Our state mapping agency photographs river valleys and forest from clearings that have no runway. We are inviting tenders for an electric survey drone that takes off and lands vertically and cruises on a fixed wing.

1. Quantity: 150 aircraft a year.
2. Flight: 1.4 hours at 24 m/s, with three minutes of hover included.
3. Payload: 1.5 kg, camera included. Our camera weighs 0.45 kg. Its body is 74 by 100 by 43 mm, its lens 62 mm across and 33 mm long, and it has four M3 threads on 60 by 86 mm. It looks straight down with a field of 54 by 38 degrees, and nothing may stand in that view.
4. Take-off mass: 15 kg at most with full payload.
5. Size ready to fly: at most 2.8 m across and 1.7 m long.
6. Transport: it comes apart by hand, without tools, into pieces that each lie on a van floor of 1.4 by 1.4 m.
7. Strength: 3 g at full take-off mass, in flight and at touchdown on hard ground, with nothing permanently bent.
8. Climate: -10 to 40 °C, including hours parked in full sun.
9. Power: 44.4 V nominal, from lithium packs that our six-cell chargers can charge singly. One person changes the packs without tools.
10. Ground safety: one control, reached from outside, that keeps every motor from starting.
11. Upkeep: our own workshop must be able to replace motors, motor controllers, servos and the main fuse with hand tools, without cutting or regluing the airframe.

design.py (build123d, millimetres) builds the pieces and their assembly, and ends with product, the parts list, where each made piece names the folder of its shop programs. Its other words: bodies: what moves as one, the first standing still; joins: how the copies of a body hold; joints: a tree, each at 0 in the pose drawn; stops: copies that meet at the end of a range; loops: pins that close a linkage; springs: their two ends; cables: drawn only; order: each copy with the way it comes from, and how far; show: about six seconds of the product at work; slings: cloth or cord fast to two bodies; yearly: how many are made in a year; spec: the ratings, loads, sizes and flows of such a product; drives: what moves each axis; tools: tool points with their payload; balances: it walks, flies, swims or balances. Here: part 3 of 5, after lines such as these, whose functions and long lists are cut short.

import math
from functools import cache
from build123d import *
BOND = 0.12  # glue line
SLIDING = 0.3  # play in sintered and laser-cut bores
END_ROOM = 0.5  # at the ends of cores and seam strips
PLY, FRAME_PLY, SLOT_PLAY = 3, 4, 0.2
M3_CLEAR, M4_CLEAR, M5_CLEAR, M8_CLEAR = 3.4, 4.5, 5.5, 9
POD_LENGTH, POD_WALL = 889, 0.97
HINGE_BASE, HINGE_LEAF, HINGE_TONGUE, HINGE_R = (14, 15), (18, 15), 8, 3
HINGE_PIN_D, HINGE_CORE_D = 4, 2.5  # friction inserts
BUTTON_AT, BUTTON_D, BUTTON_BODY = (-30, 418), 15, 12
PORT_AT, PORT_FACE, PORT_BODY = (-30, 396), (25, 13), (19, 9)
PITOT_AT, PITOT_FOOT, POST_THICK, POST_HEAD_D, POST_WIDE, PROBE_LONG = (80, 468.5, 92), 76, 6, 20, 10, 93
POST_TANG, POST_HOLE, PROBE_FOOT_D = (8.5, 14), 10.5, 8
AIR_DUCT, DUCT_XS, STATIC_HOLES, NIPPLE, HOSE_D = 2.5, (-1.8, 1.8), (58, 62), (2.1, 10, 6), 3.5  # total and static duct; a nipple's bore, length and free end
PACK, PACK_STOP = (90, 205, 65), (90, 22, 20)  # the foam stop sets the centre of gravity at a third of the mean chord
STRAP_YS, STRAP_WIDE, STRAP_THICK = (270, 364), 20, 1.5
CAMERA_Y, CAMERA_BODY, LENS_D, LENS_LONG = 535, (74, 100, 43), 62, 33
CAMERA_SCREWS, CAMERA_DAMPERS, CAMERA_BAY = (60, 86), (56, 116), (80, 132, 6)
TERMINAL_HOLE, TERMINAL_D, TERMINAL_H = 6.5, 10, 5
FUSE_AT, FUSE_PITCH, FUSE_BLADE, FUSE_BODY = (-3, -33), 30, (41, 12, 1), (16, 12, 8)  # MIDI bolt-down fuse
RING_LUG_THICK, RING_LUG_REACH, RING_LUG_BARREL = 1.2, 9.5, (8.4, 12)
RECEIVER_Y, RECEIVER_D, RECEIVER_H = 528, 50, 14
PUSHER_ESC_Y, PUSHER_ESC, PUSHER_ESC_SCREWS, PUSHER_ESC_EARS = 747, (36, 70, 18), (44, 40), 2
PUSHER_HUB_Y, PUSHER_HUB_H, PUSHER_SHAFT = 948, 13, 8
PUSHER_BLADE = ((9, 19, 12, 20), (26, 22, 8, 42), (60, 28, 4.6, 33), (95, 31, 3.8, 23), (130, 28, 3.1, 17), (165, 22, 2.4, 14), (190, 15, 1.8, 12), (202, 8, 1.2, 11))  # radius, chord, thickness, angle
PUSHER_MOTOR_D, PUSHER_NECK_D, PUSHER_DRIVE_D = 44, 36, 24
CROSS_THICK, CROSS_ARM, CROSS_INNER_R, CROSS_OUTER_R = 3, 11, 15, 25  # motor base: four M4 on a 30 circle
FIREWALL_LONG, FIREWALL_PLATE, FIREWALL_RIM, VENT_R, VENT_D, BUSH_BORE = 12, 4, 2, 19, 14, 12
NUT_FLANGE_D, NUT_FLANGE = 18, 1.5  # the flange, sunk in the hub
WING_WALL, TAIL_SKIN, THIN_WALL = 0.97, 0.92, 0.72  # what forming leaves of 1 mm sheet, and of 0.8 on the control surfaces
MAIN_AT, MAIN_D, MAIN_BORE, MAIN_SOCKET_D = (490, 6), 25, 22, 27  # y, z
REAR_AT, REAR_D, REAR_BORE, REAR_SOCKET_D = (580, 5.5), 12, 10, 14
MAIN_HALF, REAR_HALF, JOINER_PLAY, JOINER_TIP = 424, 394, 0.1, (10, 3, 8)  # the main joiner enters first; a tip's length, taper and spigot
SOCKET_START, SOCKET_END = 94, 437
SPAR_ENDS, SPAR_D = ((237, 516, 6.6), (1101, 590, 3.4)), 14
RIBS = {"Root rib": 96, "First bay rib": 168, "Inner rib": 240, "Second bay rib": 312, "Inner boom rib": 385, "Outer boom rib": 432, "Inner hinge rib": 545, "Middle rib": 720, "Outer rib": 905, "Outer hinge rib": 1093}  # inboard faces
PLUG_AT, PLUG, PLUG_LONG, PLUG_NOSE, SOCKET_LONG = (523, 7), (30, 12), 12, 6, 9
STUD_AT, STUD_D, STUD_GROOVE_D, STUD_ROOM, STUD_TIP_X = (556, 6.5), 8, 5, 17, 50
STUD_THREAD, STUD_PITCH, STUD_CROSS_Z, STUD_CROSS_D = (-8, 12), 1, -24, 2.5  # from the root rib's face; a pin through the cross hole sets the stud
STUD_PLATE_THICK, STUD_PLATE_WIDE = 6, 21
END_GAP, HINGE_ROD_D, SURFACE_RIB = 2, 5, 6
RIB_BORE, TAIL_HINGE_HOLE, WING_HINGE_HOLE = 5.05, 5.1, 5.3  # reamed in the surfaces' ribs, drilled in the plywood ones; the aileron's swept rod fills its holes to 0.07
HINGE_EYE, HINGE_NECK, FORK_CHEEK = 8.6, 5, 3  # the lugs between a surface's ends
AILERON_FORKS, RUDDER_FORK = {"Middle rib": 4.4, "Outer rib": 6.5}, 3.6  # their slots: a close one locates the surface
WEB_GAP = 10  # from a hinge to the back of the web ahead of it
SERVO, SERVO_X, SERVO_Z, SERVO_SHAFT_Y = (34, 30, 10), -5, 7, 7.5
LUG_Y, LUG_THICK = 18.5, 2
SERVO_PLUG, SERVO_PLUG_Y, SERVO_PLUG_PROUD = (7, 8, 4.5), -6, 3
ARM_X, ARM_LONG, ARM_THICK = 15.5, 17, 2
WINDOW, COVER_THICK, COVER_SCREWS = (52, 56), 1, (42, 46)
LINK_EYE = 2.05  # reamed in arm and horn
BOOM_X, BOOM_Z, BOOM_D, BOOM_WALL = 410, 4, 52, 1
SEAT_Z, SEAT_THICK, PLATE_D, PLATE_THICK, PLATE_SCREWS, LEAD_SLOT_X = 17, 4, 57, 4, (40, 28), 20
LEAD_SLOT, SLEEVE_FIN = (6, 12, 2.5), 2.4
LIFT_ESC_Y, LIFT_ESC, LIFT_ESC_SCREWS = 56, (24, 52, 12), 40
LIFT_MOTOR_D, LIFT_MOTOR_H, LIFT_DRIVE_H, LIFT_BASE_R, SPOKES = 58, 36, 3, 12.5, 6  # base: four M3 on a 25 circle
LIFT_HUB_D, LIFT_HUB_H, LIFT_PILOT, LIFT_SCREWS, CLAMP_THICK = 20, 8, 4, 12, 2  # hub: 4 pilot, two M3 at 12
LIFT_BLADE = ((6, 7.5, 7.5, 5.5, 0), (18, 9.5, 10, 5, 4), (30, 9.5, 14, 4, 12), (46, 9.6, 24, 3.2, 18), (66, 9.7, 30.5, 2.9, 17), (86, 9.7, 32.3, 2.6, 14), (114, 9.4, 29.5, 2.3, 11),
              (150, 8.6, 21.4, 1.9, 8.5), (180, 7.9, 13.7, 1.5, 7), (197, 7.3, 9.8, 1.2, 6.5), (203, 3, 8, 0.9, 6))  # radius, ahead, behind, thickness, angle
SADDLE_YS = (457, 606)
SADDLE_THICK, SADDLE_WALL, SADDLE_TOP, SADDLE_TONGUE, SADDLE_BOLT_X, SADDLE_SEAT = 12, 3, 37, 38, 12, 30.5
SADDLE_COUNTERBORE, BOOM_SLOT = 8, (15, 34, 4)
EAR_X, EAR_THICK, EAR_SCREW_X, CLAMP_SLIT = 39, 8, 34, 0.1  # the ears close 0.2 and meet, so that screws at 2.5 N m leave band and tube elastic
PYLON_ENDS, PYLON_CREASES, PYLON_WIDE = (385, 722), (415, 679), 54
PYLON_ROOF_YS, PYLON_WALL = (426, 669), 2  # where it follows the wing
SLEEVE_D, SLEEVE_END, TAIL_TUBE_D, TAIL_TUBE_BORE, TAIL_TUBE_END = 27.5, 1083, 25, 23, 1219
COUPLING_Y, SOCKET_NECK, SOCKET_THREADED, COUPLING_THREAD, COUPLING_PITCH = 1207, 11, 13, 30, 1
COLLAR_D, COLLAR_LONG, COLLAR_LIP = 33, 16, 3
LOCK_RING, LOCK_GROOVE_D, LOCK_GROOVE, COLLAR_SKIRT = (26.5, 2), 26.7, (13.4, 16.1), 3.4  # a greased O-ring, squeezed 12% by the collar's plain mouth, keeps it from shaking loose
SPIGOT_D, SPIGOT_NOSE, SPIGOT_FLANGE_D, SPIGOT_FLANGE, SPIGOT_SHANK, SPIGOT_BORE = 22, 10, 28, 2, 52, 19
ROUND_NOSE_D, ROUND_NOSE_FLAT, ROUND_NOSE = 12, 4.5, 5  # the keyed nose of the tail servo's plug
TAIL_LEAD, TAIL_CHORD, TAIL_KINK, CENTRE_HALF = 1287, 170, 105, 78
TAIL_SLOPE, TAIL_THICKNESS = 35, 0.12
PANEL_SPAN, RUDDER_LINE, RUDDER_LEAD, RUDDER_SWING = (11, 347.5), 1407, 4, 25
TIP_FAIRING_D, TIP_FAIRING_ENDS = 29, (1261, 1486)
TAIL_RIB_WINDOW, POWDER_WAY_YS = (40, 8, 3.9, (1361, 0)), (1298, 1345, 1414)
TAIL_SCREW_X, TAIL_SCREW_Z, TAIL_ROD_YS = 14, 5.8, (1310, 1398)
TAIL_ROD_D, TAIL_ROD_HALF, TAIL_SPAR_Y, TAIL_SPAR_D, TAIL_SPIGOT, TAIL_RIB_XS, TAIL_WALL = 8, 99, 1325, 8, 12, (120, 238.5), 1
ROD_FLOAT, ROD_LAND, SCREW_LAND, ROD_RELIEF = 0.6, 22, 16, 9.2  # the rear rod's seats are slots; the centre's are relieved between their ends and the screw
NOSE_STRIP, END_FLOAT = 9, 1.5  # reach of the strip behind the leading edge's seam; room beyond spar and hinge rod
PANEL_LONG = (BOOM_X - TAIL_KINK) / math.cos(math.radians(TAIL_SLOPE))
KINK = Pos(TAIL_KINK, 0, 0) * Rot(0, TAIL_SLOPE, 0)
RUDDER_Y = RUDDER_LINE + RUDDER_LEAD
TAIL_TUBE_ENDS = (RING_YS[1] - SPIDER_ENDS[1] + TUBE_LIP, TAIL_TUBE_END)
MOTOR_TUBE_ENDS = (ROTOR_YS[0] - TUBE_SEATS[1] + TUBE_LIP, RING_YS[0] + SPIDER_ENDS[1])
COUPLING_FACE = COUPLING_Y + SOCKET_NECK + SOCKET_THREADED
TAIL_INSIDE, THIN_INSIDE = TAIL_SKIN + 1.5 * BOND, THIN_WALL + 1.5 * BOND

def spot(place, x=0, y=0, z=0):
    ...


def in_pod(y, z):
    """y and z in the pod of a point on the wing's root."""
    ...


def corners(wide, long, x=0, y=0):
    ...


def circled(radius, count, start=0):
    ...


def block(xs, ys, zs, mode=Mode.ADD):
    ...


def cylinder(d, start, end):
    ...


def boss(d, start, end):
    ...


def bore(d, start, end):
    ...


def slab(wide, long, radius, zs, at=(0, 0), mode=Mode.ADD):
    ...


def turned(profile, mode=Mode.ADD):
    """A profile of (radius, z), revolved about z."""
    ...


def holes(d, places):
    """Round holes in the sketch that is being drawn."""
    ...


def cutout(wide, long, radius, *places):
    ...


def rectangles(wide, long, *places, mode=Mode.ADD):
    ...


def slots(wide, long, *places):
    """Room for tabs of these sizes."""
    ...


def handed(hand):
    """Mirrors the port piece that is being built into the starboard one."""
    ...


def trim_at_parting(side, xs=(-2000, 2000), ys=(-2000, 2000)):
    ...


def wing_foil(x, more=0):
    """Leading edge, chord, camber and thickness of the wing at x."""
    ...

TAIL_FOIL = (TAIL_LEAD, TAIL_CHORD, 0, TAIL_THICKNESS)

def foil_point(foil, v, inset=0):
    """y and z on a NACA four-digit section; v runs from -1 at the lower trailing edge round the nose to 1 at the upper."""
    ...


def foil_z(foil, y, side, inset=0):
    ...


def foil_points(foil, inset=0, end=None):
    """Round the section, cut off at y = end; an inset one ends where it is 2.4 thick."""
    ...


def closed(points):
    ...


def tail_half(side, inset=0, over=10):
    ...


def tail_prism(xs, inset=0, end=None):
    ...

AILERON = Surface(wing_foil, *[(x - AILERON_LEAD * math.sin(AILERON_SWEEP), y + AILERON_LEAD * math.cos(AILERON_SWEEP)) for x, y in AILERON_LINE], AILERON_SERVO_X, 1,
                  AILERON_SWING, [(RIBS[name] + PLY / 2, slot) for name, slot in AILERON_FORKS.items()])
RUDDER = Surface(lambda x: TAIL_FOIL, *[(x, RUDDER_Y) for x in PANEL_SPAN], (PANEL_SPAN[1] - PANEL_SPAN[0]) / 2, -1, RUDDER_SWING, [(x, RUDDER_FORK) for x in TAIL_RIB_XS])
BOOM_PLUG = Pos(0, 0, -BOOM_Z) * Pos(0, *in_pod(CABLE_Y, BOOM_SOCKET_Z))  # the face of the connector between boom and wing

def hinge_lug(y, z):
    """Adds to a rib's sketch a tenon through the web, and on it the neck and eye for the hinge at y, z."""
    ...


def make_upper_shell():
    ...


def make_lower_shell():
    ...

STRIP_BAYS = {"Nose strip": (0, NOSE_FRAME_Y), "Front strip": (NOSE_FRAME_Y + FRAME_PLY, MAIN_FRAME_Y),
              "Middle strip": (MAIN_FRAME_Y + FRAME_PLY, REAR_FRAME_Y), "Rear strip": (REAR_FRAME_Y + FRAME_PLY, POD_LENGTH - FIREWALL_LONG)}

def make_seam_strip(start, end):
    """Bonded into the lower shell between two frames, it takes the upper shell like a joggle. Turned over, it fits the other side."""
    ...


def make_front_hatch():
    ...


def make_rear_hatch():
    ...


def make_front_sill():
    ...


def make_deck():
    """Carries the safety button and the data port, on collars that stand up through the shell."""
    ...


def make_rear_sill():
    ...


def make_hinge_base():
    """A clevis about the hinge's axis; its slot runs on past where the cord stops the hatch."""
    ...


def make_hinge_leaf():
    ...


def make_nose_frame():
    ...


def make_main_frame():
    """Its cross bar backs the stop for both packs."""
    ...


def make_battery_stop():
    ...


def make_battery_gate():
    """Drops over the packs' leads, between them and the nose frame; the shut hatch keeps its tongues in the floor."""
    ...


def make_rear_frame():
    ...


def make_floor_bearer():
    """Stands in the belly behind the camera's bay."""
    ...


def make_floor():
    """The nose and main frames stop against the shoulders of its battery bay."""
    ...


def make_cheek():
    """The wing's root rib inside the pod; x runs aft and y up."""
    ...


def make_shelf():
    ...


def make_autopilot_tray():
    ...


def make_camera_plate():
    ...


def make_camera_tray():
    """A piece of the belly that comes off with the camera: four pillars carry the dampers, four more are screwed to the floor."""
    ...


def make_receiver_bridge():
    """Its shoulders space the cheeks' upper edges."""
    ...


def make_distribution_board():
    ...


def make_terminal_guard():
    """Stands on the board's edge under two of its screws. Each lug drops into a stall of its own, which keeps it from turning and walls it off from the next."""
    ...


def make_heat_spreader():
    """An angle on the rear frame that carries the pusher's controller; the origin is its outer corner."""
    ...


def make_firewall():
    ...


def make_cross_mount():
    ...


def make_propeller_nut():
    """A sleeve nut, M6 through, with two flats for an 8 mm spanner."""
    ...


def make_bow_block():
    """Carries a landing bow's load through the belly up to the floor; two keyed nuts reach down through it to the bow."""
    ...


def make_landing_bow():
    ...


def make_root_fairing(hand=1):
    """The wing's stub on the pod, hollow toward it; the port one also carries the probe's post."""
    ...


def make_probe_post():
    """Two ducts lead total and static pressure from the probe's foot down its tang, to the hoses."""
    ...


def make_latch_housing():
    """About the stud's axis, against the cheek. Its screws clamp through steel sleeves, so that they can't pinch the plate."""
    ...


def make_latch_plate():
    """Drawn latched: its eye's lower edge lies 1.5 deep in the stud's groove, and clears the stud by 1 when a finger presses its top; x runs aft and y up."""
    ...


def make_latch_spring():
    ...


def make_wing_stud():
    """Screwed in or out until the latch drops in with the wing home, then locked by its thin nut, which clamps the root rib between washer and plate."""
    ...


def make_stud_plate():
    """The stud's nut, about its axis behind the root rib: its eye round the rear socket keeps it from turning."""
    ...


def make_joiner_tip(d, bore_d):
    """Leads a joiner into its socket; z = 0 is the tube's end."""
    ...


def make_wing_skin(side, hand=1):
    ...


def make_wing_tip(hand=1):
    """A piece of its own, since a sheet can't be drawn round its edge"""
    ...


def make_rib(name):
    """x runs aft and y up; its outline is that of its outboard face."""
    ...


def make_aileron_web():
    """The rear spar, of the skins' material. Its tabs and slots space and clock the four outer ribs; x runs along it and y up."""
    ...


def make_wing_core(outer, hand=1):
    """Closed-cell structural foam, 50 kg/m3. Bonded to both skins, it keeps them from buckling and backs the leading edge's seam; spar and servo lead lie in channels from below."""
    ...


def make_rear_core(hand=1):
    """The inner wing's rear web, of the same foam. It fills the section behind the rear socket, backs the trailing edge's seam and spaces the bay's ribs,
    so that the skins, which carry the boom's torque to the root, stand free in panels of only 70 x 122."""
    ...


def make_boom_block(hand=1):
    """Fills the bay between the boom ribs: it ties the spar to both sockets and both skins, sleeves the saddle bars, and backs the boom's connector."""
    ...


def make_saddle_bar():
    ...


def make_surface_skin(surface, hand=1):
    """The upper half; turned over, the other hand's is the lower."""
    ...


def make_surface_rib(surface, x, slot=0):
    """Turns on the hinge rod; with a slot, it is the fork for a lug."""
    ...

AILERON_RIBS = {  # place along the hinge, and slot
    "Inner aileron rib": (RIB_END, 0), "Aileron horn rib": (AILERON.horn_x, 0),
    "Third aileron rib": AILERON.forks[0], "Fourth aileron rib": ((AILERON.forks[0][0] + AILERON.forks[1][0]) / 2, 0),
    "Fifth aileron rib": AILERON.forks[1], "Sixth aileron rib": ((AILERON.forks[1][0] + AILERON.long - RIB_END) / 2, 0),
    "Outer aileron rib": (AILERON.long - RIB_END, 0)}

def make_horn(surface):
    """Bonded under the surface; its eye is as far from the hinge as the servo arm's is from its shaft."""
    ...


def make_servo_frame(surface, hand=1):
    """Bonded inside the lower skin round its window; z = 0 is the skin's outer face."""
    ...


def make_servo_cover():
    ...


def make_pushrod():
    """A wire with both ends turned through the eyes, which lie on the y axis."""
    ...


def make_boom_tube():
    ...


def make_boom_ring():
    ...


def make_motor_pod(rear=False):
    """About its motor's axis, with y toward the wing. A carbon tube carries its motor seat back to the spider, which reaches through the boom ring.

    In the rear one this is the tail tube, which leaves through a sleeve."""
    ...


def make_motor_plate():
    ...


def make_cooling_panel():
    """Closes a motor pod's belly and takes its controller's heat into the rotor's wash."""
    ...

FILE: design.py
def make_propeller_plate():
    with BuildPart() as plate:
        with BuildSketch():
            Circle(LIFT_HUB_D / 2)
            holes(LIFT_PILOT + 0.3, [(0, 0)])
            holes(3.2, circled(LIFT_SCREWS / 2, 2))
        extrude(amount=CLAMP_THICK)
    return plate.part


def clamp_outline(tongue):
    """Half a clamp round the boom; x runs across and y away from the slit."""
    with BuildSketch() as outline:
        Circle(BOOM_D / 2 + SADDLE_WALL)
        Rectangle(2 * EAR_X, 2 * (CLAMP_SLIT + EAR_THICK))
        if tongue:
            Rectangle(SADDLE_TONGUE, 2 * SADDLE_TOP)
        with Locations((0, CLAMP_SLIT)):
            Rectangle(100, 50, align=(Align.CENTER, Align.MIN), mode=Mode.INTERSECT)
        fillet([v for v in outline.vertices() if v.Y > 1 and abs(math.hypot(v.X, v.Y) - BOOM_D / 2 - SADDLE_WALL) < 0.01], 3.2)
        Circle(BOOM_D / 2, mode=Mode.SUBTRACT)
    return outline.sketch


def make_saddle():
    with BuildPart() as saddle:
        extrude(clamp_outline(True), amount=SADDLE_THICK / 2, both=True)
        bore(3, (0, 0, 0), (0, SADDLE_TOP, 0))
        for side in (-1, 1):
            bore(4, (side * EAR_SCREW_X, 0, 0), (side * EAR_SCREW_X, 12, 0))
            bore(M4_CLEAR, (side * SADDLE_BOLT_X, 0, 0), (side * SADDLE_BOLT_X, SADDLE_TOP, 0))
            bore(SADDLE_COUNTERBORE, (side * SADDLE_BOLT_X, 0, 0), (side * SADDLE_BOLT_X, SADDLE_SEAT, 0))
    return saddle.part


def make_half_ring():
    with BuildPart() as ring:
        extrude(clamp_outline(False), amount=SADDLE_THICK / 2, both=True)
        for side in (-1, 1):
            bore(M4_CLEAR, (side * EAR_SCREW_X, 0, 0), (side * EAR_SCREW_X, 12, 0))
    return ring.part


def make_pylon(which):
    """Fairs the boom into the wing: ahead of (0), between (1) or behind (2) the saddles, against which it stops the boom."""
    stops = [y + side * (SADDLE_THICK / 2 + 0.2) for y in SADDLE_YS for side in (-1, 1)]
    ys = ((PYLON_ENDS[0], stops[0]), stops[1:3], (stops[3], PYLON_ENDS[1]))[which]
    foils = [wing_foil(BOOM_X + side * PYLON_WIDE / 2) for side in (-1, 1)]
    under = lambda y: (y, min(in_pod(y, foil_z(foil, y, -1))[1] for foil in foils) - BOOM_Z - 0.4)
    roof = [under(PYLON_ROOF_YS[0] + (PYLON_ROOF_YS[1] - PYLON_ROOF_YS[0]) * k / 12) for k in range(13)]
    r = BOOM_D / 2
    with BuildPart() as pylon:
        with BuildSketch(Plane.YZ):
            with BuildLine():
                Spline(*roof)
                Polyline(roof[0], (PYLON_CREASES[0], r), (PYLON_ENDS[0], 1), (PYLON_ENDS[0], 0), (PYLON_ENDS[1], 0), (PYLON_ENDS[1], 1), (PYLON_CREASES[1], r), roof[-1])
            make_face()
        extrude(amount=PYLON_WIDE / 2, both=True)
        block((-40, 40), ys, (-1, 60), Mode.INTERSECT)
        bore(BOOM_D + 2 * BOND, (0, ys[0], 0), (0, ys[1], 0))
        plug_y = BOOM_PLUG.position.Y
        pocket = ((PYLON_CREASES[0] + 14, ys[1] - 2), (ys[0] + 2, plug_y - PLUG[0] / 2 - 3), (ys[0] + 2, PYLON_CREASES[1] - 14))[which]
        block((PYLON_WALL - r, r - PYLON_WALL), pocket, (0, r + 3.5), Mode.SUBTRACT)
        if which == 1:
            block((PYLON_WALL - r, r - PYLON_WALL), (plug_y + PLUG[0] / 2 + 3, ys[1] - 2), (0, r + 3.5), Mode.SUBTRACT)
            slab(BOOM_SLOT[0] - SLIDING, BOOM_SLOT[1] - SLIDING, BOOM_SLOT[2], (r - 2.5, r + 1), (0, plug_y))  # a lip in the tube's slot
            slab(PLUG[1] + 0.2, PLUG[0] + 0.2, 2, (0, 60), (0, plug_y), Mode.SUBTRACT)
    return pylon.part


def tail_socket_profile():
    """From its front end: bonded over the tail tube, grooved and threaded outside, bored for the spigot."""
    seat, long, r = TAIL_TUBE_END - COUPLING_Y, SOCKET_NECK + SOCKET_THREADED, COUPLING_THREAD / 2
    return [(TAIL_TUBE_D / 2 + 0.05, 0), (SLEEVE_D / 2, 0), (SLEEVE_D / 2, SOCKET_NECK), (r - 0.8, SOCKET_NECK), (r, SOCKET_NECK + 0.8),
            (r, LOCK_GROOVE[0]), *((LOCK_GROOVE_D / 2, z) for z in LOCK_GROOVE), (r, LOCK_GROOVE[1]), (r, long - 0.8), (r - 0.8, long),
            (SPIGOT_D / 2 + 0.5, long), (SPIGOT_D / 2, long - 0.5), (SPIGOT_D / 2, seat), (TAIL_TUBE_D / 2 + 0.05, seat)]


def make_tail_socket():
    with BuildPart() as socket:
        turned(tail_socket_profile())
    return socket.part


def tail_spigot_profile():
    """From its flange's face on the socket."""
    nose, end, shank = SPIGOT_D / 2 - 0.03, SPIGOT_FLANGE + SPIGOT_SHANK, TAIL_TUBE_D / 2
    return [(SPIGOT_BORE / 2, -SPIGOT_NOSE), (nose - 0.5, -SPIGOT_NOSE), (nose, 0.5 - SPIGOT_NOSE), (nose, 0), (SPIGOT_FLANGE_D / 2, 0), (SPIGOT_FLANGE_D / 2, SPIGOT_FLANGE),
            (shank, SPIGOT_FLANGE), (shank, end - 0.5), (shank - 0.5, end), (SPIGOT_BORE / 2, end)]


def make_tail_spigot():
    with BuildPart() as spigot:
        turned(tail_spigot_profile())
    return spigot.part


def collar_profile():
    """From the inner face of its lip; the thread lies between a plain mouth and a relief."""
    mouth, r, thread = COLLAR_LIP - COLLAR_LONG, COLLAR_D / 2, COUPLING_THREAD / 2
    return [(thread + 0.6, mouth), (r - 0.4, mouth), (r, mouth + 0.4), (r, COLLAR_LIP - 0.4), (r - 0.4, COLLAR_LIP), (TAIL_TUBE_D / 2 + 0.15, COLLAR_LIP), (TAIL_TUBE_D / 2 + 0.15, 0),
            (thread + 0.1, 0), (thread + 0.1, -2.5), (thread, -2.5), (thread, mouth + COLLAR_SKIRT), (thread + 0.1, mouth + COLLAR_SKIRT), (thread + 0.1, mouth + 0.8)]


def make_tail_collar():
    with BuildPart() as collar:
        turned(collar_profile())
    return collar.part


# ================================================================ tail
TAIL_WEB_Y = RUDDER_Y - WEB_GAP - PLY


def tail_window():
    with BuildSketch() as plan, Locations(tuple(spot(RUDDER.frame * RUDDER.bay))[:2]):
        RectangleRounded(WINDOW[0] + 0.8, WINDOW[1] + 0.8, 4)
    return plan.sketch


def make_tail_skin(side):
    with BuildPart() as skin:
        add(tail_half(side))
        add(tail_half(side, TAIL_SKIN, 12), mode=Mode.SUBTRACT)
        trim_at_parting(side, PANEL_SPAN, (TAIL_LEAD - 1, RUDDER_LINE))
        if side < 0:
            extrude(tail_window(), amount=20, dir=(0, 0, -1), mode=Mode.SUBTRACT)
    return skin.part

def make_tail_rib():
    with BuildPart() as rib:
        with BuildSketch():
            add(Face(closed(foil_points(TAIL_FOIL, TAIL_INSIDE, TAIL_WEB_Y))))
            rectangles(2 * (NOSE_STRIP + END_ROOM), 40, (TAIL_LEAD, 0), mode=Mode.SUBTRACT)
            hinge_lug(RUDDER_Y, 0)
            holes(TAIL_HINGE_HOLE, [(RUDDER_Y, 0)])
            holes(TAIL_SPAR_D + SLIDING, [(TAIL_SPAR_Y, 0)])
            cutout(*TAIL_RIB_WINDOW)
        extrude(amount=PLY / 2, both=True)
    return rib.part


def make_tail_web():
    with BuildPart() as web:
        with BuildSketch():
            Rectangle(PANEL_SPAN[1] - PANEL_SPAN[0] - 2 * BOND, round(2 * foil_z(TAIL_FOIL, TAIL_WEB_Y + PLY, 1, TAIL_INSIDE), 1))
            slots(PLY, HINGE_EYE, *[(x - sum(PANEL_SPAN) / 2, 0) for x in TAIL_RIB_XS])
        extrude(amount=PLY / 2, both=True)
    return web.part


def make_tail_nose_strip():
    """Backs the seam of the leading edge, between the spigots of elbow and fairing."""
    xs = (PANEL_SPAN[0] + TAIL_SPIGOT + END_ROOM, PANEL_SPAN[1] - TAIL_SPIGOT - END_ROOM)
    with BuildPart() as strip:
        add(tail_prism(xs, TAIL_INSIDE, TAIL_LEAD + NOSE_STRIP))
        add(tail_prism((xs[0] - 1, xs[1] + 1), TAIL_INSIDE + TAIL_WALL, TAIL_LEAD + NOSE_STRIP + 1), mode=Mode.SUBTRACT)
    return strip.part


def rod_seat(y, mouth, floor, z=0):
    """A sliding seat with a lead-in for the tail rod at y, between two x; the rear rod's is a slot."""
    way, d, wider = math.copysign(1, floor - mouth), TAIL_ROD_D + SLIDING, ROD_FLOAT * (y == TAIL_ROD_YS[1])
    for grown, long, taper in ((0, abs(floor - mouth), 0), (1.2, 0.6, 45)):
        with BuildSketch(Plane((mouth, y, z), x_dir=(0, 1, 0), z_dir=(way, 0, 0))) as section:
            SlotOverall(d + grown + wider, d + grown) if wider else Circle((d + grown) / 2)
        extrude(section.sketch, amount=long, taper=taper, mode=Mode.SUBTRACT)


def web_and_boss(d, y, xs, place=Location()):
    """Leaves a tube, on a web between both faces, standing in the room that is being built."""
    add([s.moved(place) for s in (cylinder(d + 2.6, (xs[0], y, 0), (xs[1], y, 0)), Solid.make_box(xs[1] - xs[0], 1.2, 40, Plane((xs[0], y - 0.6, -20))))], mode=Mode.SUBTRACT)


def elbow_loft(start, end, inset=0, cut=None):
    """The tail's section from x = start on the level, round the kink, to end down the slope."""
    half = math.radians(TAIL_SLOPE / 2)
    points = foil_points(TAIL_FOIL, inset, cut)
    sections = ([(start, y, z) for y, z in points], [(TAIL_KINK + z * math.tan(half), y, z) for y, z in points], [spot(KINK, end, y, z) for y, z in points])
    return Solid.make_loft([closed(s) for s in sections], ruled=True)


def make_tail_elbow(hand=1):
    """A panel's root: sockets for the joiner rods on the level, for the spar and the hinge rod down the slope."""
    face, end = PANEL_SPAN[0] - BOND, PANEL_SPAN[0] + TAIL_SPIGOT
    with BuildPart() as room:
        add(elbow_loft(CENTRE_HALF + 1.2, face - 1.2, TAIL_WALL, RUDDER_Y - 6))
        add(tail_prism((face - 2, end + 1), TAIL_INSIDE + TAIL_WALL, TAIL_WEB_Y - 1.3).moved(KINK))
        for y in TAIL_ROD_YS:
            web_and_boss(ROD_RELIEF, y, (CENTRE_HALF, TAIL_ROD_HALF + 2))
        web_and_boss(TAIL_SPAR_D, TAIL_SPAR_Y, (3, end + 2), KINK)
    with BuildPart() as elbow:
        add(elbow_loft(CENTRE_HALF, face))
        add(tail_prism((face - 1, end), TAIL_INSIDE, TAIL_WEB_Y - BOND).moved(KINK))
        add(room.part, mode=Mode.SUBTRACT)
        add(elbow_loft(CENTRE_HALF - 1, 3.5, TAIL_WALL).intersect(Solid.make_box(60, 60, 60, Plane((CENTRE_HALF - 5, RUDDER_Y + 5, -30)))), mode=Mode.SUBTRACT)
        for y in TAIL_ROD_YS:
            rod_seat(y, CENTRE_HALF, TAIL_ROD_HALF + 0.5)
        bore(TAIL_SPAR_D + 0.15, spot(KINK, 4.5, TAIL_SPAR_Y), spot(KINK, end, TAIL_SPAR_Y))
        bore(HINGE_ROD_D + 0.1, spot(KINK, 2, RUDDER_Y), spot(KINK, end, RUDDER_Y))
        handed(hand)
    return elbow.part


def make_tail_centre():
    """Each rod lies against the roofs of three seats in line, one of them under its screw, which therefore clamps it without bending it."""
    land, drop = (TAIL_SCREW_X - SCREW_LAND / 2, TAIL_SCREW_X + SCREW_LAND / 2), -SLIDING / 2
    with BuildPart() as room:
        add(tail_prism((1.2 - CENTRE_HALF, CENTRE_HALF - 1.2), TAIL_WALL))
        for y in TAIL_ROD_YS:
            web_and_boss(ROD_RELIEF, y, (-CENTRE_HALF, CENTRE_HALF))
            bore(8, (TAIL_SCREW_X, y, -20), (TAIL_SCREW_X, y, 20))
    with BuildPart() as centre:
        add(tail_prism((-CENTRE_HALF, CENTRE_HALF)))
        add(room.part, mode=Mode.SUBTRACT)
        for y in TAIL_ROD_YS:
            for side in (-1, 1):
                rod_seat(y, side * CENTRE_HALF, side * (CENTRE_HALF - ROD_LAND - 1), drop)
                bore(ROD_RELIEF, (side * (CENTRE_HALF - ROD_LAND), y, 0), (land[side > 0], y, 0))
            rod_seat(y, land[1], land[0] - 1, drop)
            bore(3.2, (TAIL_SCREW_X, y, -TAIL_ROD_D / 2 - 1), (TAIL_SCREW_X, y, 20))
            bore(5.2, (TAIL_SCREW_X, y, TAIL_SCREW_Z), (TAIL_SCREW_X, y, 20))
        for y in POWDER_WAY_YS:
            bore(6, (-CENTRE_HALF, y, 0), (CENTRE_HALF, y, 0))
    return centre.part


def make_tail_rod():
    with BuildPart() as rod:
        boss(TAIL_ROD_D, (-TAIL_ROD_HALF, 0, 0), (TAIL_ROD_HALF, 0, 0))
        bore(2.5, (TAIL_SCREW_X, 0, -5), (TAIL_SCREW_X, 0, 5))
    return rod.part


def make_tail_fairing(hand=1):
    """A panel's lower end: the bullet on the boom's axis, with a stub of the panel's section."""
    (front, tip), r, trail = TIP_FAIRING_ENDS, TIP_FAIRING_D / 2, TAIL_LEAD + TAIL_CHORD
    face, end = PANEL_SPAN[1] + BOND, PANEL_SPAN[1] - TAIL_SPIGOT
    shank_end = COUPLING_FACE + SPIGOT_FLANGE + SPIGOT_SHANK
    axis = Axis((PANEL_LONG, 0, 0), (0, 1, 0))

    def bullet(start, wall):
        with BuildSketch() as half, Locations((PANEL_LONG, trail)):
            Ellipse(r - wall, tip - trail - wall)
            Rectangle(2 * (r - wall), trail - start, align=(Align.CENTER, Align.MAX))
            Rectangle(r, 500, align=(Align.MIN, Align.CENTER), mode=Mode.INTERSECT)
        return Solid.revolve(half.face(), 360, axis)

    with BuildPart() as room:
        add(tail_prism((face + 1.2, PANEL_LONG - 1), TAIL_WALL, RUDDER_Y - 6))
        add(tail_prism((end - 1, face + 2), TAIL_INSIDE + TAIL_WALL, TAIL_WEB_Y - 1.3))
        web_and_boss(TAIL_SPAR_D, TAIL_SPAR_Y, (end - 2, PANEL_LONG - r + 2))
        add(bullet(shank_end + 0.5, 1.2))
    with BuildPart() as fairing:
        add(bullet(front, 0))
        add(tail_prism((face, PANEL_LONG - 2)))
        add(tail_prism((end, face + 1), TAIL_INSIDE, TAIL_WEB_Y - BOND))
        add(room.part, mode=Mode.SUBTRACT)
        bore(TAIL_TUBE_D + 0.15, (PANEL_LONG, front, 0), (PANEL_LONG, shank_end + 1, 0))
        bore(TAIL_SPAR_D + SLIDING, (end, TAIL_SPAR_Y, 0), (PANEL_LONG - r - 1, TAIL_SPAR_Y, 0))
        bore(HINGE_ROD_D + SLIDING, (end, RUDDER_Y, 0), (PANEL_LONG - r - 1, RUDDER_Y, 0))
        handed(hand)
    return fairing.part


# ================================================================ bought units, drawn to their outside sizes
def make_tube(d, bore_d, long):
    with BuildPart() as tube:
        with BuildSketch():
            Circle(d / 2)
            if bore_d:
                Circle(bore_d / 2, mode=Mode.SUBTRACT)
        extrude(amount=long)
    return tube.part


def make_box(size, tapped=(), radius=2):
    """A cased unit that stands on z = 0, with M3 holes in its underside."""
    with BuildPart() as case:
        slab(*size[:2], radius, (0, size[2]))
        chamfer(case.faces().sort_by(Axis.Z)[-1].edges(), radius / 2.5)
        for at in tapped:
            bore(3, (*at, 0), (*at, 6))
    return case.part


def make_controller(size, tapped):
    with BuildPart() as case:
        add(make_box(size, tapped))
        with BuildSketch(Plane.XY.offset(size[2])), GridLocations(4, 0, int(size[0] // 4) - 1, 1):
            Rectangle(2, size[1] - 16)
        extrude(amount=-2.5, mode=Mode.SUBTRACT)
    return case.part


def make_pusher_controller():
    """Its base plate has ears, for screws from above."""
    with BuildPart() as case:
        add(make_controller(PUSHER_ESC, ()))
        slab(*[pitch + 9 for pitch in PUSHER_ESC_SCREWS], 4, (0, PUSHER_ESC_EARS))
        for at in corners(*PUSHER_ESC_SCREWS):
            bore(M3_CLEAR, (*at, 0), (*at, PUSHER_ESC_EARS))
    return case.part


def make_camera():
    with BuildPart() as camera:
        add(make_box(CAMERA_BODY, corners(*CAMERA_SCREWS), 4))
        turned([(0, 0), (LENS_D / 2, 0), (LENS_D / 2, 2 - LENS_LONG), (LENS_D / 2 - 2, -LENS_LONG), (22, -LENS_LONG), (18, 3 - LENS_LONG), (0, 2 - LENS_LONG)])
    return camera.part


def make_receiver():
    with BuildPart() as puck:
        boss(RECEIVER_D, (0, 0, 0), (0, 0, RECEIVER_H))
        fillet(puck.edges().sort_by(Axis.Z)[-1], 4)
    return puck.part


def make_strap():
    high = 2 * PACK[2] + PLY
    with BuildPart() as strap:
        with BuildSketch(Plane.XZ), Locations((0, high / 2 - PLY)):
            RectangleRounded(PACK[0] + 2 * STRAP_THICK, high + 2 * STRAP_THICK, STRAP_THICK)
            Rectangle(PACK[0], high, mode=Mode.SUBTRACT)
        extrude(amount=STRAP_WIDE / 2, both=True)
    return strap.part


def make_plug(size, long, nose):
    """A keyed plug whose face is z = 0: with its nose (nose > 0), or the socket for it (nose < 0)."""
    with BuildPart() as plug:
        slab(*size, 2, (-long, 0))
        play = 0.1 * (nose < 0)
        with BuildSketch():
            Trapezoid(size[0] - 4 + 2 * play, size[1] - 4 + play, 78)
        extrude(amount=nose - play, mode=Mode.ADD if nose > 0 else Mode.SUBTRACT)
        top = plug.faces().sort_by(Axis.Z)[-1]
        chamfer(top.edges() if nose > 0 else top.inner_wires()[0].edges(), 1 if nose > 0 else 0.6)
    return plug.part


def make_round_plug(d, long, male):
    """A round connector insert from z = 0 to `long`, keyed by a flat: the plug's nose stands below it, the socket's hollow opens at its top."""
    play = 0.1 * (not male)
    with BuildPart() as insert:
        with BuildSketch():
            Circle(d / 2)
        extrude(amount=long)
        with BuildSketch(Plane.XY.offset(0 if male else long)):
            Circle(ROUND_NOSE_D / 2 + play)
            with Locations((0, ROUND_NOSE_FLAT + play)):
                Rectangle(d, d, align=(Align.CENTER, Align.MIN), mode=Mode.SUBTRACT)
        extrude(amount=-ROUND_NOSE - play, mode=Mode.ADD if male else Mode.SUBTRACT)
    return insert.part


def make_button():
    with BuildPart() as button:
        turned([(0, -22), (BUTTON_BODY / 2, -22), (BUTTON_BODY / 2, 0), (BUTTON_D / 2, 0), (BUTTON_D / 2, 1.2), (5, 2), (4.6, 2), (4.6, 1), (4.2, 1), (4.2, 2.8), (0, 3.2)])
    return button.part


def make_data_port():
    with BuildPart() as port:
        slab(*PORT_FACE, 2, (0, 2))
        slab(*PORT_BODY, 2, (-18, 0))
        slab(17, 6, 1, (-4, 2), mode=Mode.SUBTRACT)
        slab(13, 1.6, 0.4, (-4, 0.5))
    return port.part


def make_probe():
    """From the post's front face forward along z. The mouth's bore and that of the static holes leave through the underside of its foot."""
    foot, (total, static), floor = PROBE_FOOT_D / 2, DUCT_XS, 1.2 - POST_THICK
    with BuildPart() as probe:
        turned([(0, -POST_THICK), (foot, -POST_THICK), (foot, 0), (6.5, 0), (6.5, 38), (3.5, 48), (3.5, PROBE_LONG - 3), (2.2, PROBE_LONG), (0, PROBE_LONG)])
        bore(2.6, (0, 0, PROBE_LONG + 1), (total, 0, floor))
        bore(1.6, (2, 0, STATIC_HOLES[-1] + 1), (2, 0, floor))
        for z in STATIC_HOLES:
            bore(1.2, (2, -foot, z), (2, foot, z))
        for x in DUCT_XS:
            bore(AIR_DUCT, (x, 0.4, -POST_THICK / 2), (x, -PROBE_FOOT_D, -POST_THICK / 2))
    return probe.part


def make_hinge_pin():
    """The shaft of a friction insert, along z about its middle; its barrel sits on the waist."""
    end, waist, r = HINGE_BASE[0] / 2, HINGE_TONGUE / 2 + 0.25, HINGE_PIN_D / 2
    half = [(HINGE_CORE_D / 2, waist), (r, waist), (r, end - 0.3), (r - 0.3, end), (0, end)]
    with BuildPart() as pin:
        turned([*half, *[(x, -z) for x, z in half[::-1]]])
    return pin.part


def make_main_fuse():
    """Its blade lies on z = 0."""
    with BuildPart() as fuse:
        slab(*FUSE_BLADE[:2], 3, (0, FUSE_BLADE[2]))
        slab(FUSE_BODY[0], FUSE_BODY[1] + 1, 1, [(FUSE_BLADE[2] + side * FUSE_BODY[2]) / 2 for side in (-1, 1)])
        for x in (-FUSE_PITCH / 2, FUSE_PITCH / 2):
            bore(M5_CLEAR, (x, 0, 0), (x, 0, FUSE_BLADE[2]))
    return fuse.part


def make_ring_lug():
    """Its crimped barrel stands upright beside the screw, toward +x."""
    with BuildPart() as lug:
        with BuildSketch():
            SlotCenterPoint((RING_LUG_REACH / 2, 0), (0, 0), TERMINAL_D)
            holes(5.3, [(0, 0)])
        extrude(amount=RING_LUG_THICK)
        boss(RING_LUG_BARREL[0], (RING_LUG_REACH, 0, 0), (RING_LUG_REACH, 0, RING_LUG_BARREL[1]))
    return lug.part


def motor_core(d, hub_d, zs, teeth):
    with BuildSketch(Plane.XY.offset(zs[0])) as core:
        Circle(d / 2)
        with PolarLocations(d / 2, teeth):
            Rectangle(d - hub_d, 1.6, mode=Mode.SUBTRACT)
    extrude(core.sketch, amount=zs[1] - zs[0])


LIFT_BEARINGS, PUSHER_BEARINGS = (2, 24), (2, 35)  # from the motor's base


def make_lift_stator():
    with BuildPart() as stator:
        turned([(6, 0), (25, 0), (28, 3), (28, 5.5), (16, 5.5), (16, 7), (10, 8), (10, 29), (6, 29)])
        motor_core(50, 30, (10, 27), 24)
        bore(12, (0, 0, 0), (0, 0, 29))
        bore(15, (0, 0, 0), (0, 0, LIFT_BEARINGS[0] + 5))
        bore(15, (0, 0, LIFT_BEARINGS[1]), (0, 0, 29))
        for at in circled(LIFT_BASE_R, 4, 45):
            bore(3, (*at, 0), (*at, 6))
    return stator.part


def make_lift_rotor():
    r, top, drive = LIFT_MOTOR_D / 2, LIFT_MOTOR_H, LIFT_MOTOR_H + LIFT_DRIVE_H
    with BuildPart() as rotor:
        turned([(0, 0.6), (4.2, 0.6), (4.2, 1.9), (2.99, 1.9), (2.99, 29.1), (4.2, 29.1), (4.2, 30), (10, 30), (10, top - 3), (r - 3.5, top - 5), (r - 3.5, 6.5), (r, 6.5), (r, top - 3.5),
                (r - 2, top - 1.8), (10, top), (10, drive), (LIFT_PILOT / 2, drive), (LIFT_PILOT / 2, drive + 10.5), (0, drive + 10.5)])
        with BuildSketch(Plane.XY.offset(top - 6)) as windows:
            with PolarLocations(0, SPOKES, 90):
                Polygon((12.5, -1.5), (r - 4.2, -7), (r - 3.4, 0), (r - 4.2, 7), (12.5, 1.5), align=None)
            fillet(windows.vertices(), 1.4)
        extrude(amount=7, mode=Mode.SUBTRACT)
        for at in circled(LIFT_SCREWS / 2, 2):
            bore(3, (*at, drive - 7.5), (*at, drive))
    return rotor.part


def make_pusher_stator():
    r = PUSHER_MOTOR_D / 2
    with BuildPart() as stator:
        turned([(6, 0), (PUSHER_NECK_D / 2, 0), (PUSHER_NECK_D / 2, 4), (r, 8), (r, 15), (10, 15), (10, 40), (6, 40)])
        motor_core(36, 24, (17, 39), 12)
        bore(13, (0, 0, 0), (0, 0, 40))
        bore(16, (0, 0, 0), (0, 0, PUSHER_BEARINGS[0] + 5))
        bore(16, (0, 0, PUSHER_BEARINGS[1]), (0, 0, 40))
        for at in circled(CROSS_INNER_R, 4, 45):
            bore(4, (*at, 0), (*at, 7))
    return stator.part


def make_pusher_rotor():
    r, drive, shaft = PUSHER_MOTOR_D / 2, PUSHER_HUB_Y - POD_LENGTH - CROSS_THICK, PUSHER_SHAFT / 2 - 0.01
    thread = drive + PUSHER_HUB_H - NUT_FLANGE - 2
    with BuildPart() as rotor:
        turned([(0, 0.6), (5.2, 0.6), (5.2, 1.9), (shaft, 1.9), (shaft, 40.1), (5.2, 40.1), (5.2, 42), (r - 3.5, 42), (r - 3.5, 15.6), (r, 15.6), (r, 45), (r - 4, 49), (PUSHER_DRIVE_D / 2, 49),
                (PUSHER_DRIVE_D / 2, drive), (shaft, drive), (shaft, thread), (3, thread), (3, thread + 15), (0, thread + 15)])
        for at in circled(15.2, 6):
            bore(5, (*at, 41), (*at, 50))
    return rotor.part


def blade_section(radius, ahead, behind, thick, angle):
    """A blade's section across x; it leads toward -y, and ahead and behind are seen along the shaft."""
    turn = math.radians(angle)
    chord = (ahead + behind) / math.cos(turn)
    points = [foil_point((-ahead / math.cos(turn), chord, 0.02, thick / chord), k / 8) for k in range(-8, 9)]
    points = [(y, z - math.copysign(0.4 * (k / 8) ** 2, k)) for k, (y, z) in zip(range(-8, 9), points)]
    return closed([(radius, y * math.cos(turn) + z * math.sin(turn), z * math.cos(turn) - y * math.sin(turn)) for y, z in points])


def make_lift_propeller(hand=1):
    """Hand 1 turns clockwise seen from above."""
    blade = Solid.make_loft([blade_section(*row) for row in LIFT_BLADE]).moved(Pos(0, 0, LIFT_HUB_H / 2 + 0.4))
    with BuildPart() as propeller:
        boss(LIFT_HUB_D, (0, 0, 0), (0, 0, LIFT_HUB_H))
        add([blade, blade.rotate(Axis.Z, 180)])
        bore(LIFT_PILOT + 0.05, (0, 0, 0), (0, 0, LIFT_HUB_H))
        for at in circled(LIFT_SCREWS / 2, 2):
            bore(3.2, (*at, 0), (*at, LIFT_HUB_H))
        handed(hand)
    return propeller.part


def make_pusher_propeller():
    """It blows toward +z."""
    seen = lambda chord, angle: chord * math.cos(math.radians(angle))
    blade = Solid.make_loft([blade_section(r, 0.45 * seen(c, a), 0.55 * seen(c, a), t, a) for r, c, t, a in PUSHER_BLADE]).moved(Pos(0, 0, PUSHER_HUB_H - 5.6)).rotate(Axis((0, 0, PUSHER_HUB_H / 2), (1, 0, 0)), 180)
    with BuildPart() as propeller:
        boss(28, (0, 0, 0), (0, 0, PUSHER_HUB_H))
        add([blade, blade.rotate(Axis.Z, 180)])
        bore(27, (0, 0, -5), (0, 0, 0))
        bore(PUSHER_SHAFT, (0, 0, 0), (0, 0, PUSHER_HUB_H))
        bore(NUT_FLANGE_D + 0.5, (0, 0, PUSHER_HUB_H - NUT_FLANGE), (0, 0, PUSHER_HUB_H + 5))
    return propeller.part


def make_servo():
    """About the middle of its bay and of its thickness."""
    with BuildPart() as case:
        slab(*SERVO[:2], 1.5, (-SERVO[2] / 2, SERVO[2] / 2), (SERVO_X, 0))
        slab(7, 2 * LUG_Y + 6.6, 2, (-LUG_THICK / 2, LUG_THICK / 2), (SERVO_X, 0))
        for y in (-LUG_Y, LUG_Y):
            bore(2.4, (SERVO_X, y, -2), (SERVO_X, y, 2))
        bore(6.05, (SERVO_X + SERVO[0] / 2 - 6, SERVO_SHAFT_Y, 0), (ARM_X, SERVO_SHAFT_Y, 0))
        add(make_servo_plug(), mode=Mode.SUBTRACT)
    return case.part


def make_servo_plug():
    """In the servo's own axes; two chamfers key it."""
    end = SERVO_X - SERVO[0] / 2 - SERVO_PLUG_PROUD
    with BuildPart() as plug:
        with BuildSketch(Plane.YZ.offset(end)) as section, Locations((SERVO_PLUG_Y, 0)):
            Rectangle(*SERVO_PLUG[1:])
            chamfer(section.vertices().group_by(Axis.X)[0], 1)
        extrude(amount=SERVO_PLUG[0])
    return plug.part


def make_servo_arm():
    """The output spline with its arm, which hangs toward -z."""
    face = SERVO_X + SERVO[0] / 2 - ARM_X
    with BuildPart() as arm:
        with BuildSketch(Plane.YZ):
            Circle(4)
            Polygon((-3.9, 0), (-2.9, -ARM_LONG), (2.9, -ARM_LONG), (3.9, 0), align=None)
            with Locations((0, -ARM_LONG)):
                Circle(3)
            holes(LINK_EYE, [(0, -ARM_LONG)])
        extrude(amount=ARM_THICK / 2, both=True)
        boss(7.6, (face + 0.1, 0, 0), (0, 0, 0))
        boss(6, (face - 5.9, 0, 0), (0, 0, 0))
        boss(4.5, (0, 0, 0), (2.4, 0, 0))
    return arm.part


SCREW_HEADS = {"ISO4762": {3: (5.5, 3), 4: (7, 4)}, "ISO7380": {2.5: (4.7, 1.4), 3: (5.7, 1.65), 4: (7.6, 2.2), 5: (9.5, 2.75)}, "TAPPING": {2.2: (4.2, 1.8)}}


def make_screw(standard, d, long):
    head_d, head_h = SCREW_HEADS[standard][d]
    r, tip = head_d / 2, (0.2, 0.8 * d) if standard == "TAPPING" else (0.38 * d, 0.12 * d)
    crown = [(r, 0.9 * head_h), (0.9 * r, head_h)] if standard == "ISO4762" else [(r, 0.2 * head_h), (0.85 * r, 0.6 * head_h), (0.55 * r, head_h)]
    with BuildPart() as screw:
        turned([(0, -long), (tip[0], -long), (d / 2, tip[1] - long), (d / 2, 0), (r, 0), *crown, (0, head_h)])
        with BuildSketch(Plane.XY.offset(head_h)):
            RegularPolygon(0.4 * d if standard == "ISO4762" else 0.3 * d, 6, major_radius=False)
        extrude(amount=-0.55 * head_h, mode=Mode.SUBTRACT)
    return screw.part


def make_nut(d, flats, hexagon, high):
    with BuildPart() as nut:
        with BuildSketch():
            RegularPolygon(flats / 2, 6, major_radius=False)
        extrude(amount=hexagon)
        boss(flats - 0.4, (0, 0, 0), (0, 0, high))
        bore(d, (0, 0, 0), (0, 0, high))
    return nut.part


def make_bush():
    with BuildPart() as bush:
        turned([(BUSH_BORE / 2, 0), (VENT_D / 2, 0), (VENT_D / 2, -FIREWALL_PLATE), (VENT_D / 2 + 1.2, -FIREWALL_PLATE), (VENT_D / 2 + 1.2, -FIREWALL_PLATE - 1), (BUSH_BORE / 2, -FIREWALL_PLATE - 1)])
    return bush.part


def make_lead_bush():
    wide, long, radius = LEAD_SLOT
    with BuildPart() as bush:
        slab(*LEAD_SLOT, (0, PLATE_THICK))
        slab(wide + 2, long + 2, radius + 1, (-1, 0))
        slab(wide - 2.2, long - 1.8, radius - 0.8, (-1, PLATE_THICK), mode=Mode.SUBTRACT)
    return bush.part


def make_o_ring(bore_d, cord):
    with BuildPart() as ring:
        Torus((bore_d + cord) / 2, cord / 2)
    return ring.part


def make_flanged(flange, barrel, bore_d, flats=0):
    """A nut, sleeve or terminal whose flange stands on z = 0; flange and barrel are diameter and length."""
    with BuildPart() as nut:
        boss(flange[0], (0, 0, 0), (0, 0, flange[1]))
        if flats:
            block((-flats / 2, flats / 2), (-flange[0], flange[0]), (0, flange[1]), Mode.INTERSECT)
        boss(barrel[0], (0, 0, -barrel[1]), (0, 0, 0))
        bore(bore_d, (0, 0, -barrel[1]), (0, 0, flange[1]))
    return nut.part


def make_insert(d, long):
    with BuildPart() as insert:
        turned([(d / 2, 0), (d / 2 + 0.5, 0), (d / 2 + 0.5, -long), (d / 2, -long)])
    return insert.part


def make_pillar(d, high):
    """A damper or spacer, tapped M3 at both ends."""
    with BuildPart() as pillar:
        boss(d, (0, 0, 0), (0, 0, high))
        bore(3, (0, 0, 0), (0, 0, 4.5))
        bore(3, (0, 0, high - 4.5), (0, 0, high))
    return pillar.part


# ================================================================ list of pieces
ORANGE, BLACK, GREY = "#e2431e paint", "#1d1d1f paint", "#3b3b3e paint"
NYLON, BRIGHT, DARK = "#2b2b2d plastic", "aluminium", "black anodised"
ALLOY, CARBON, STAINLESS = "aluminium 6061-T6", "#202022 plastic", "stainless steel"
SIDES = {1: "Port", -1: "Starboard"}
PIECES, SHAPES = {}, {}


def made(name, material, finish, make, *sizes, folder=None, **more):
    PIECES[name] = {"folder": folder or name.lower().replace(" ", "_"), "material": material, "finish": finish, **more}
    SHAPES[name] = (make, sizes)


def bought(name, what, make, *sizes, **more):
    PIECES[name] = {"bought": what, **more}
    SHAPES[name] = (make, sizes)


def unit(name, what, finish, grams, make, *sizes, **more):
    bought(name, what, make, *sizes, finish=finish, grams=grams, **more)


def carbon(name, d, bore_d, long, fit="", finish=CARBON):
    what = f"carbon fibre tube {d:g} x {bore_d} x {long:.0f}" if bore_d else f"carbon fibre rod {d} x {long:.0f}"
    unit(name, what + fit, finish, round(math.pi / 4 * (d * d - bore_d * bore_d) * long * 0.00155), make_tube, d, bore_d, long, material="carbon fibre")


def thread(d, pitch, start, end, male=False):
    return {"male": male, "d": d, "pitch": pitch, "from": list(start), "to": list(end)}


def tapped(places, z0=0, z1=6, d=3):
    return [thread(d, {3: 0.5, 4: 0.7, 5: 0.8}[d], (*at, z0), (*at, z1)) for at in places]


SPAR_LONG = (Vector(SPAR_ENDS[1]) - Vector(SPAR_ENDS[0])).length
AILERON_ROD = (-12, AILERON.long + 10)
RUDDER_ROD = (2.2 - PANEL_SPAN[0], PANEL_LONG - TIP_FAIRING_D / 2 - 1 - END_FLOAT - PANEL_SPAN[0])
TAIL_SPAR = (4.7, PANEL_LONG - TIP_FAIRING_D / 2 - 1 - END_FLOAT)
JOINERS = {"Main": (MAIN_AT, MAIN_D, MAIN_BORE, MAIN_SOCKET_D, MAIN_HALF), "Rear": (REAR_AT, REAR_D, REAR_BORE, REAR_SOCKET_D, REAR_HALF)}
LIFT_ESC_HOLES = [(0, -LIFT_ESC_SCREWS / 2), (0, LIFT_ESC_SCREWS / 2)]
LIFT_MOTOR = "brushless outrunner motor 5215, 260 rpm/V, 44.4 V, 1500 W"
PUSHER_MOTOR = "brushless outrunner motor 3530, 230 rpm/V, 44.4 V, 1800 W"
WING_SERVO = "digital wing servo 10 mm, 7.4 V, 1.0 N m, metal gears, plug-in lead"
HYBRID, PACK_PAIR, TAIL_PAIR = "hybrid connector, 2 x 100 A and 9 signal pins", "anti-spark battery connector 200 A", "circular connector insert, 3 pins, 4 A"
TORQUE_HINGE = "torque hinge insert 4 x 14, 0.08 N m"
LIFT_DRIVE = LIFT_MOTOR_H + LIFT_DRIVE_H
PUSHER_THREAD = PUSHER_HUB_Y - POD_LENGTH - CROSS_THICK + PUSHER_HUB_H - NUT_FLANGE - 2

made("Upper shell", "ASA", ORANGE, make_upper_shell)
made("Lower shell", "ASA", ORANGE, make_lower_shell)
for name, finish, make in (("Front hatch", ORANGE, make_front_hatch), ("Rear hatch", ORANGE, make_rear_hatch), ("Front sill", ORANGE, make_front_sill), ("Rear sill", ORANGE, make_rear_sill), ("Deck", NYLON, make_deck),
                           ("Hinge base", BLACK, make_hinge_base), ("Hinge leaf", BLACK, make_hinge_leaf), ("Bow block", NYLON, make_bow_block), ("Camera tray", ORANGE, make_camera_tray),
                           ("Latch housing", NYLON, make_latch_housing), ("Tail centre", BLACK, make_tail_centre), ("Terminal guard", NYLON, make_terminal_guard)):
    made(name, "PA12", finish, make)
for name, make in (("Nose frame", make_nose_frame), ("Main frame", make_main_frame), ("Rear frame", make_rear_frame), ("Floor", make_floor), ("Floor bearer", make_floor_bearer), ("Cheek", make_cheek), ("Shelf", make_shelf),
                   ("Autopilot tray", make_autopilot_tray), ("Camera plate", make_camera_plate), ("Receiver bridge", make_receiver_bridge), ("Battery gate", make_battery_gate),
                   ("Tail rib", make_tail_rib)):
    made(name, "plywood", "plywood", make)
for name, make in (("Aileron web", make_aileron_web), ("Tail web", make_tail_web), ("Servo cover", make_servo_cover)):
    made(name, "ASA", "black plastic", make)
for name, ys in STRIP_BAYS.items():
    made(name, "PA12", NYLON, make_seam_strip, *ys)
for name in RIBS:
    made(name, "plywood", "plywood", make_rib, name)
for name, sizes in AILERON_RIBS.items():
    made(name, "PA12", NYLON, make_surface_rib, AILERON, *sizes)
for name, finish, make in (("Cross mount", DARK, make_cross_mount), ("Saddle bar", BRIGHT, make_saddle_bar), ("Boom tube", ORANGE, make_boom_tube), ("Boom ring", BRIGHT, make_boom_ring),
                           ("Motor plate", DARK, make_motor_plate), ("Cooling panel", BRIGHT, make_cooling_panel), ("Propeller plate", DARK, make_propeller_plate), ("Saddle", DARK, make_saddle),
                           ("Half ring", DARK, make_half_ring), ("Tail spigot", DARK, make_tail_spigot), ("Tail rod", BRIGHT, make_tail_rod), ("Firewall", DARK, make_firewall),
                           ("Probe post", BRIGHT, make_probe_post)):
    made(name, ALLOY, finish, make)
made("Stud plate", ALLOY, BRIGHT, make_stud_plate, threads=[thread(STUD_D, STUD_PITCH, (0, 0, -STUD_PLATE_THICK / 2), (0, 0, STUD_PLATE_THICK / 2))])

made("Tail socket", ALLOY, DARK, make_tail_socket, threads=[thread(COUPLING_THREAD, COUPLING_PITCH, (0, 0, SOCKET_NECK + SOCKET_THREADED), (0, 0, LOCK_GROOVE[1]), True)])
made("Tail collar", ALLOY, DARK, make_tail_collar, threads=[thread(COUPLING_THREAD, COUPLING_PITCH, (0, 0, COLLAR_LIP - COLLAR_LONG + COLLAR_SKIRT), (0, 0, -2.5))])
made("Propeller nut", "aluminium 7075-T6", DARK, make_propeller_nut)
made("Landing bow", ALLOY, DARK, make_landing_bow)
made("Heat spreader", "aluminium 5052-H32", BRIGHT, make_heat_spreader)
made("Distribution board", "FR4", "green", make_distribution_board)
made("Latch plate", "stainless steel 304", STAINLESS, make_latch_plate)
made("Latch spring", "stainless spring steel 301", STAINLESS, make_latch_spring)
made("Wing stud", "stainless steel 303", STAINLESS, make_wing_stud, threads=[thread(STUD_D, STUD_PITCH, (0, 0, STUD_THREAD[1]), (0, 0, STUD_THREAD[0]), True)])
made("Pushrod", "stainless spring steel 301", STAINLESS, make_pushrod)
made("Battery stop", "foam", "black foam", make_battery_stop)
made("Aileron horn", "PA12", NYLON, make_horn, AILERON)
made("Ruddervator horn", "PA12", NYLON, make_horn, RUDDER)
made("Ruddervator rib", "PA12", NYLON, make_surface_rib, RUDDER, 0)
made("Ruddervator fork", "PA12", NYLON, make_surface_rib, RUDDER, 0, RUDDER_FORK)
made("Tail nose strip", "PA12", NYLON, make_tail_nose_strip)
made("Tail servo frame", "PA12", NYLON, make_servo_frame, RUDDER)
made("Front motor pod", "PA12", ORANGE, make_motor_pod, False)
made("Rear motor pod", "PA12", ORANGE, make_motor_pod, True)
for which, name in enumerate(("Front pylon", "Middle pylon", "Rear pylon")):
    made(name, "PA12", ORANGE, make_pylon, which)
for hand, side in SIDES.items():
    tail_colour = ORANGE if hand > 0 else BLACK
    made(f"{side} root fairing", "PA12", ORANGE, make_root_fairing, hand)
    made(f"{side} upper skin", "ASA", BLACK, make_wing_skin, 1, hand)
    made(f"{side} lower skin", "ASA", BLACK, make_wing_skin, -1, hand)
    made(f"{side} outer core", "foam", "#d9d4c3 plastic", make_wing_core, True, hand)
    made(f"{side} nose core", "foam", "#d9d4c3 plastic", make_wing_core, False, hand)
    made(f"{side} rear core", "foam", "#d9d4c3 plastic", make_rear_core, hand)
    made(f"{side} boom block", "PA12", NYLON, make_boom_block, hand)
    made(f"{side} wing tip", "PA12", ORANGE, make_wing_tip, hand)
    made(f"{side} aileron skin", "ASA", BLACK, make_surface_skin, AILERON, hand)
    made(f"{side} servo frame", "PA12", NYLON, make_servo_frame, AILERON, hand)
    made(f"{side} tail elbow", "PA12", tail_colour, make_tail_elbow, hand)
    made(f"{side} tail fairing", "PA12", tail_colour, make_tail_fairing, hand)
    made(f"{side} upper tail skin", "ASA", tail_colour, make_tail_skin, 1, folder="upper_tail_skin")
    made(f"{side} lower tail skin", "ASA", tail_colour, make_tail_skin, -1, folder="lower_tail_skin")
    made(f"{side} ruddervator skin", "ASA", GREY if hand > 0 else ORANGE, make_surface_skin, RUDDER, folder="ruddervator_skin")

for name, (at, d, bore_d, socket_d, half) in JOINERS.items():
    carbon(f"{name} joiner", d - JOINER_PLAY, bore_d, 2 * half, ", ground to h8")
    carbon(f"{name} socket", socket_d, d, SOCKET_END - SOCKET_START, ", mandrel bore H9")
    made(f"{name} joiner tip", "PA12", NYLON, make_joiner_tip, d, bore_d)
carbon("Wing spar", SPAR_D, SPAR_D - 2, SPAR_LONG)
carbon("Aileron rod", HINGE_ROD_D, 0, AILERON_ROD[1] - AILERON_ROD[0], ", ground to h8")
carbon("Ruddervator rod", HINGE_ROD_D, 0, RUDDER_ROD[1] - RUDDER_ROD[0], ", ground to h8")
carbon("Tail spar", TAIL_SPAR_D, TAIL_SPAR_D - 2, TAIL_SPAR[1] - TAIL_SPAR[0])
carbon("Tail tube", TAIL_TUBE_D, TAIL_TUBE_BORE, TAIL_TUBE_ENDS[1] - TAIL_TUBE_ENDS[0], finish=ORANGE)
carbon("Motor tube", TAIL_TUBE_D, TAIL_TUBE_BORE, MOTOR_TUBE_ENDS[1] - MOTOR_TUBE_ENDS[0])
unit("Lift stator", LIFT_MOTOR, "#2e2724 paint", 135, make_lift_stator, threads=tapped(circled(LIFT_BASE_R, 4, 45)))
unit("Lift rotor", LIFT_MOTOR, "#66686a paint", 87, make_lift_rotor, threads=tapped(circled(LIFT_SCREWS / 2, 2), LIFT_DRIVE, LIFT_DRIVE - 7.5))
unit("Lift bearing", LIFT_MOTOR, "steel", 4, make_tube, 15, 6, 5)
unit("Pusher stator", PUSHER_MOTOR, "#28282a paint", 180, make_pusher_stator, threads=tapped(circled(CROSS_INNER_R, 4, 45), 0, 7, 4))
unit("Pusher rotor", PUSHER_MOTOR, "#28282a paint", 130, make_pusher_rotor, threads=[thread(6, 1, (0, 0, PUSHER_THREAD + 15), (0, 0, PUSHER_THREAD), True)])
unit("Pusher bearing", PUSHER_MOTOR, "steel", 4, make_tube, 16, 8, 5)
unit("Clockwise propeller", "carbon propeller 16 x 5.4 CW", "#26242b plastic", 32, make_lift_propeller, 1, material="carbon fibre")
unit("Anticlockwise propeller", "carbon propeller 16 x 5.4 CCW", "#26242b plastic", 32, make_lift_propeller, -1, material="carbon fibre")
unit("Pusher propeller", "beech pusher propeller 16 x 10", "#a9782f paint", 36, make_pusher_propeller, material="beech")
unit("Lift controller", "brushless motor controller 12S 60 A, 44.4 V", "#b02a22 paint", 42, make_controller, LIFT_ESC, LIFT_ESC_HOLES, threads=tapped(LIFT_ESC_HOLES))
unit("Pusher controller", "brushless motor controller 12S 80 A, 44.4 V", "#b02a22 paint", 105, make_pusher_controller)
unit("Servo case", WING_SERVO, "#6f2f8f paint", 26, make_servo)
unit("Servo arm", WING_SERVO, "black plastic", 2, make_servo_arm)
unit("Servo plug", WING_SERVO, "white plastic", 0.5, make_servo_plug)
unit("Battery pack", "lithium polymer battery 6S 22.2 V 22 Ah with protection and thermistor", "#2c4f8f plastic", 2350, make_box, PACK, (), 5)
unit("Battery strap", "hook-and-loop strap 20 x 550", "black fabric", 9, make_strap, material="fabric")
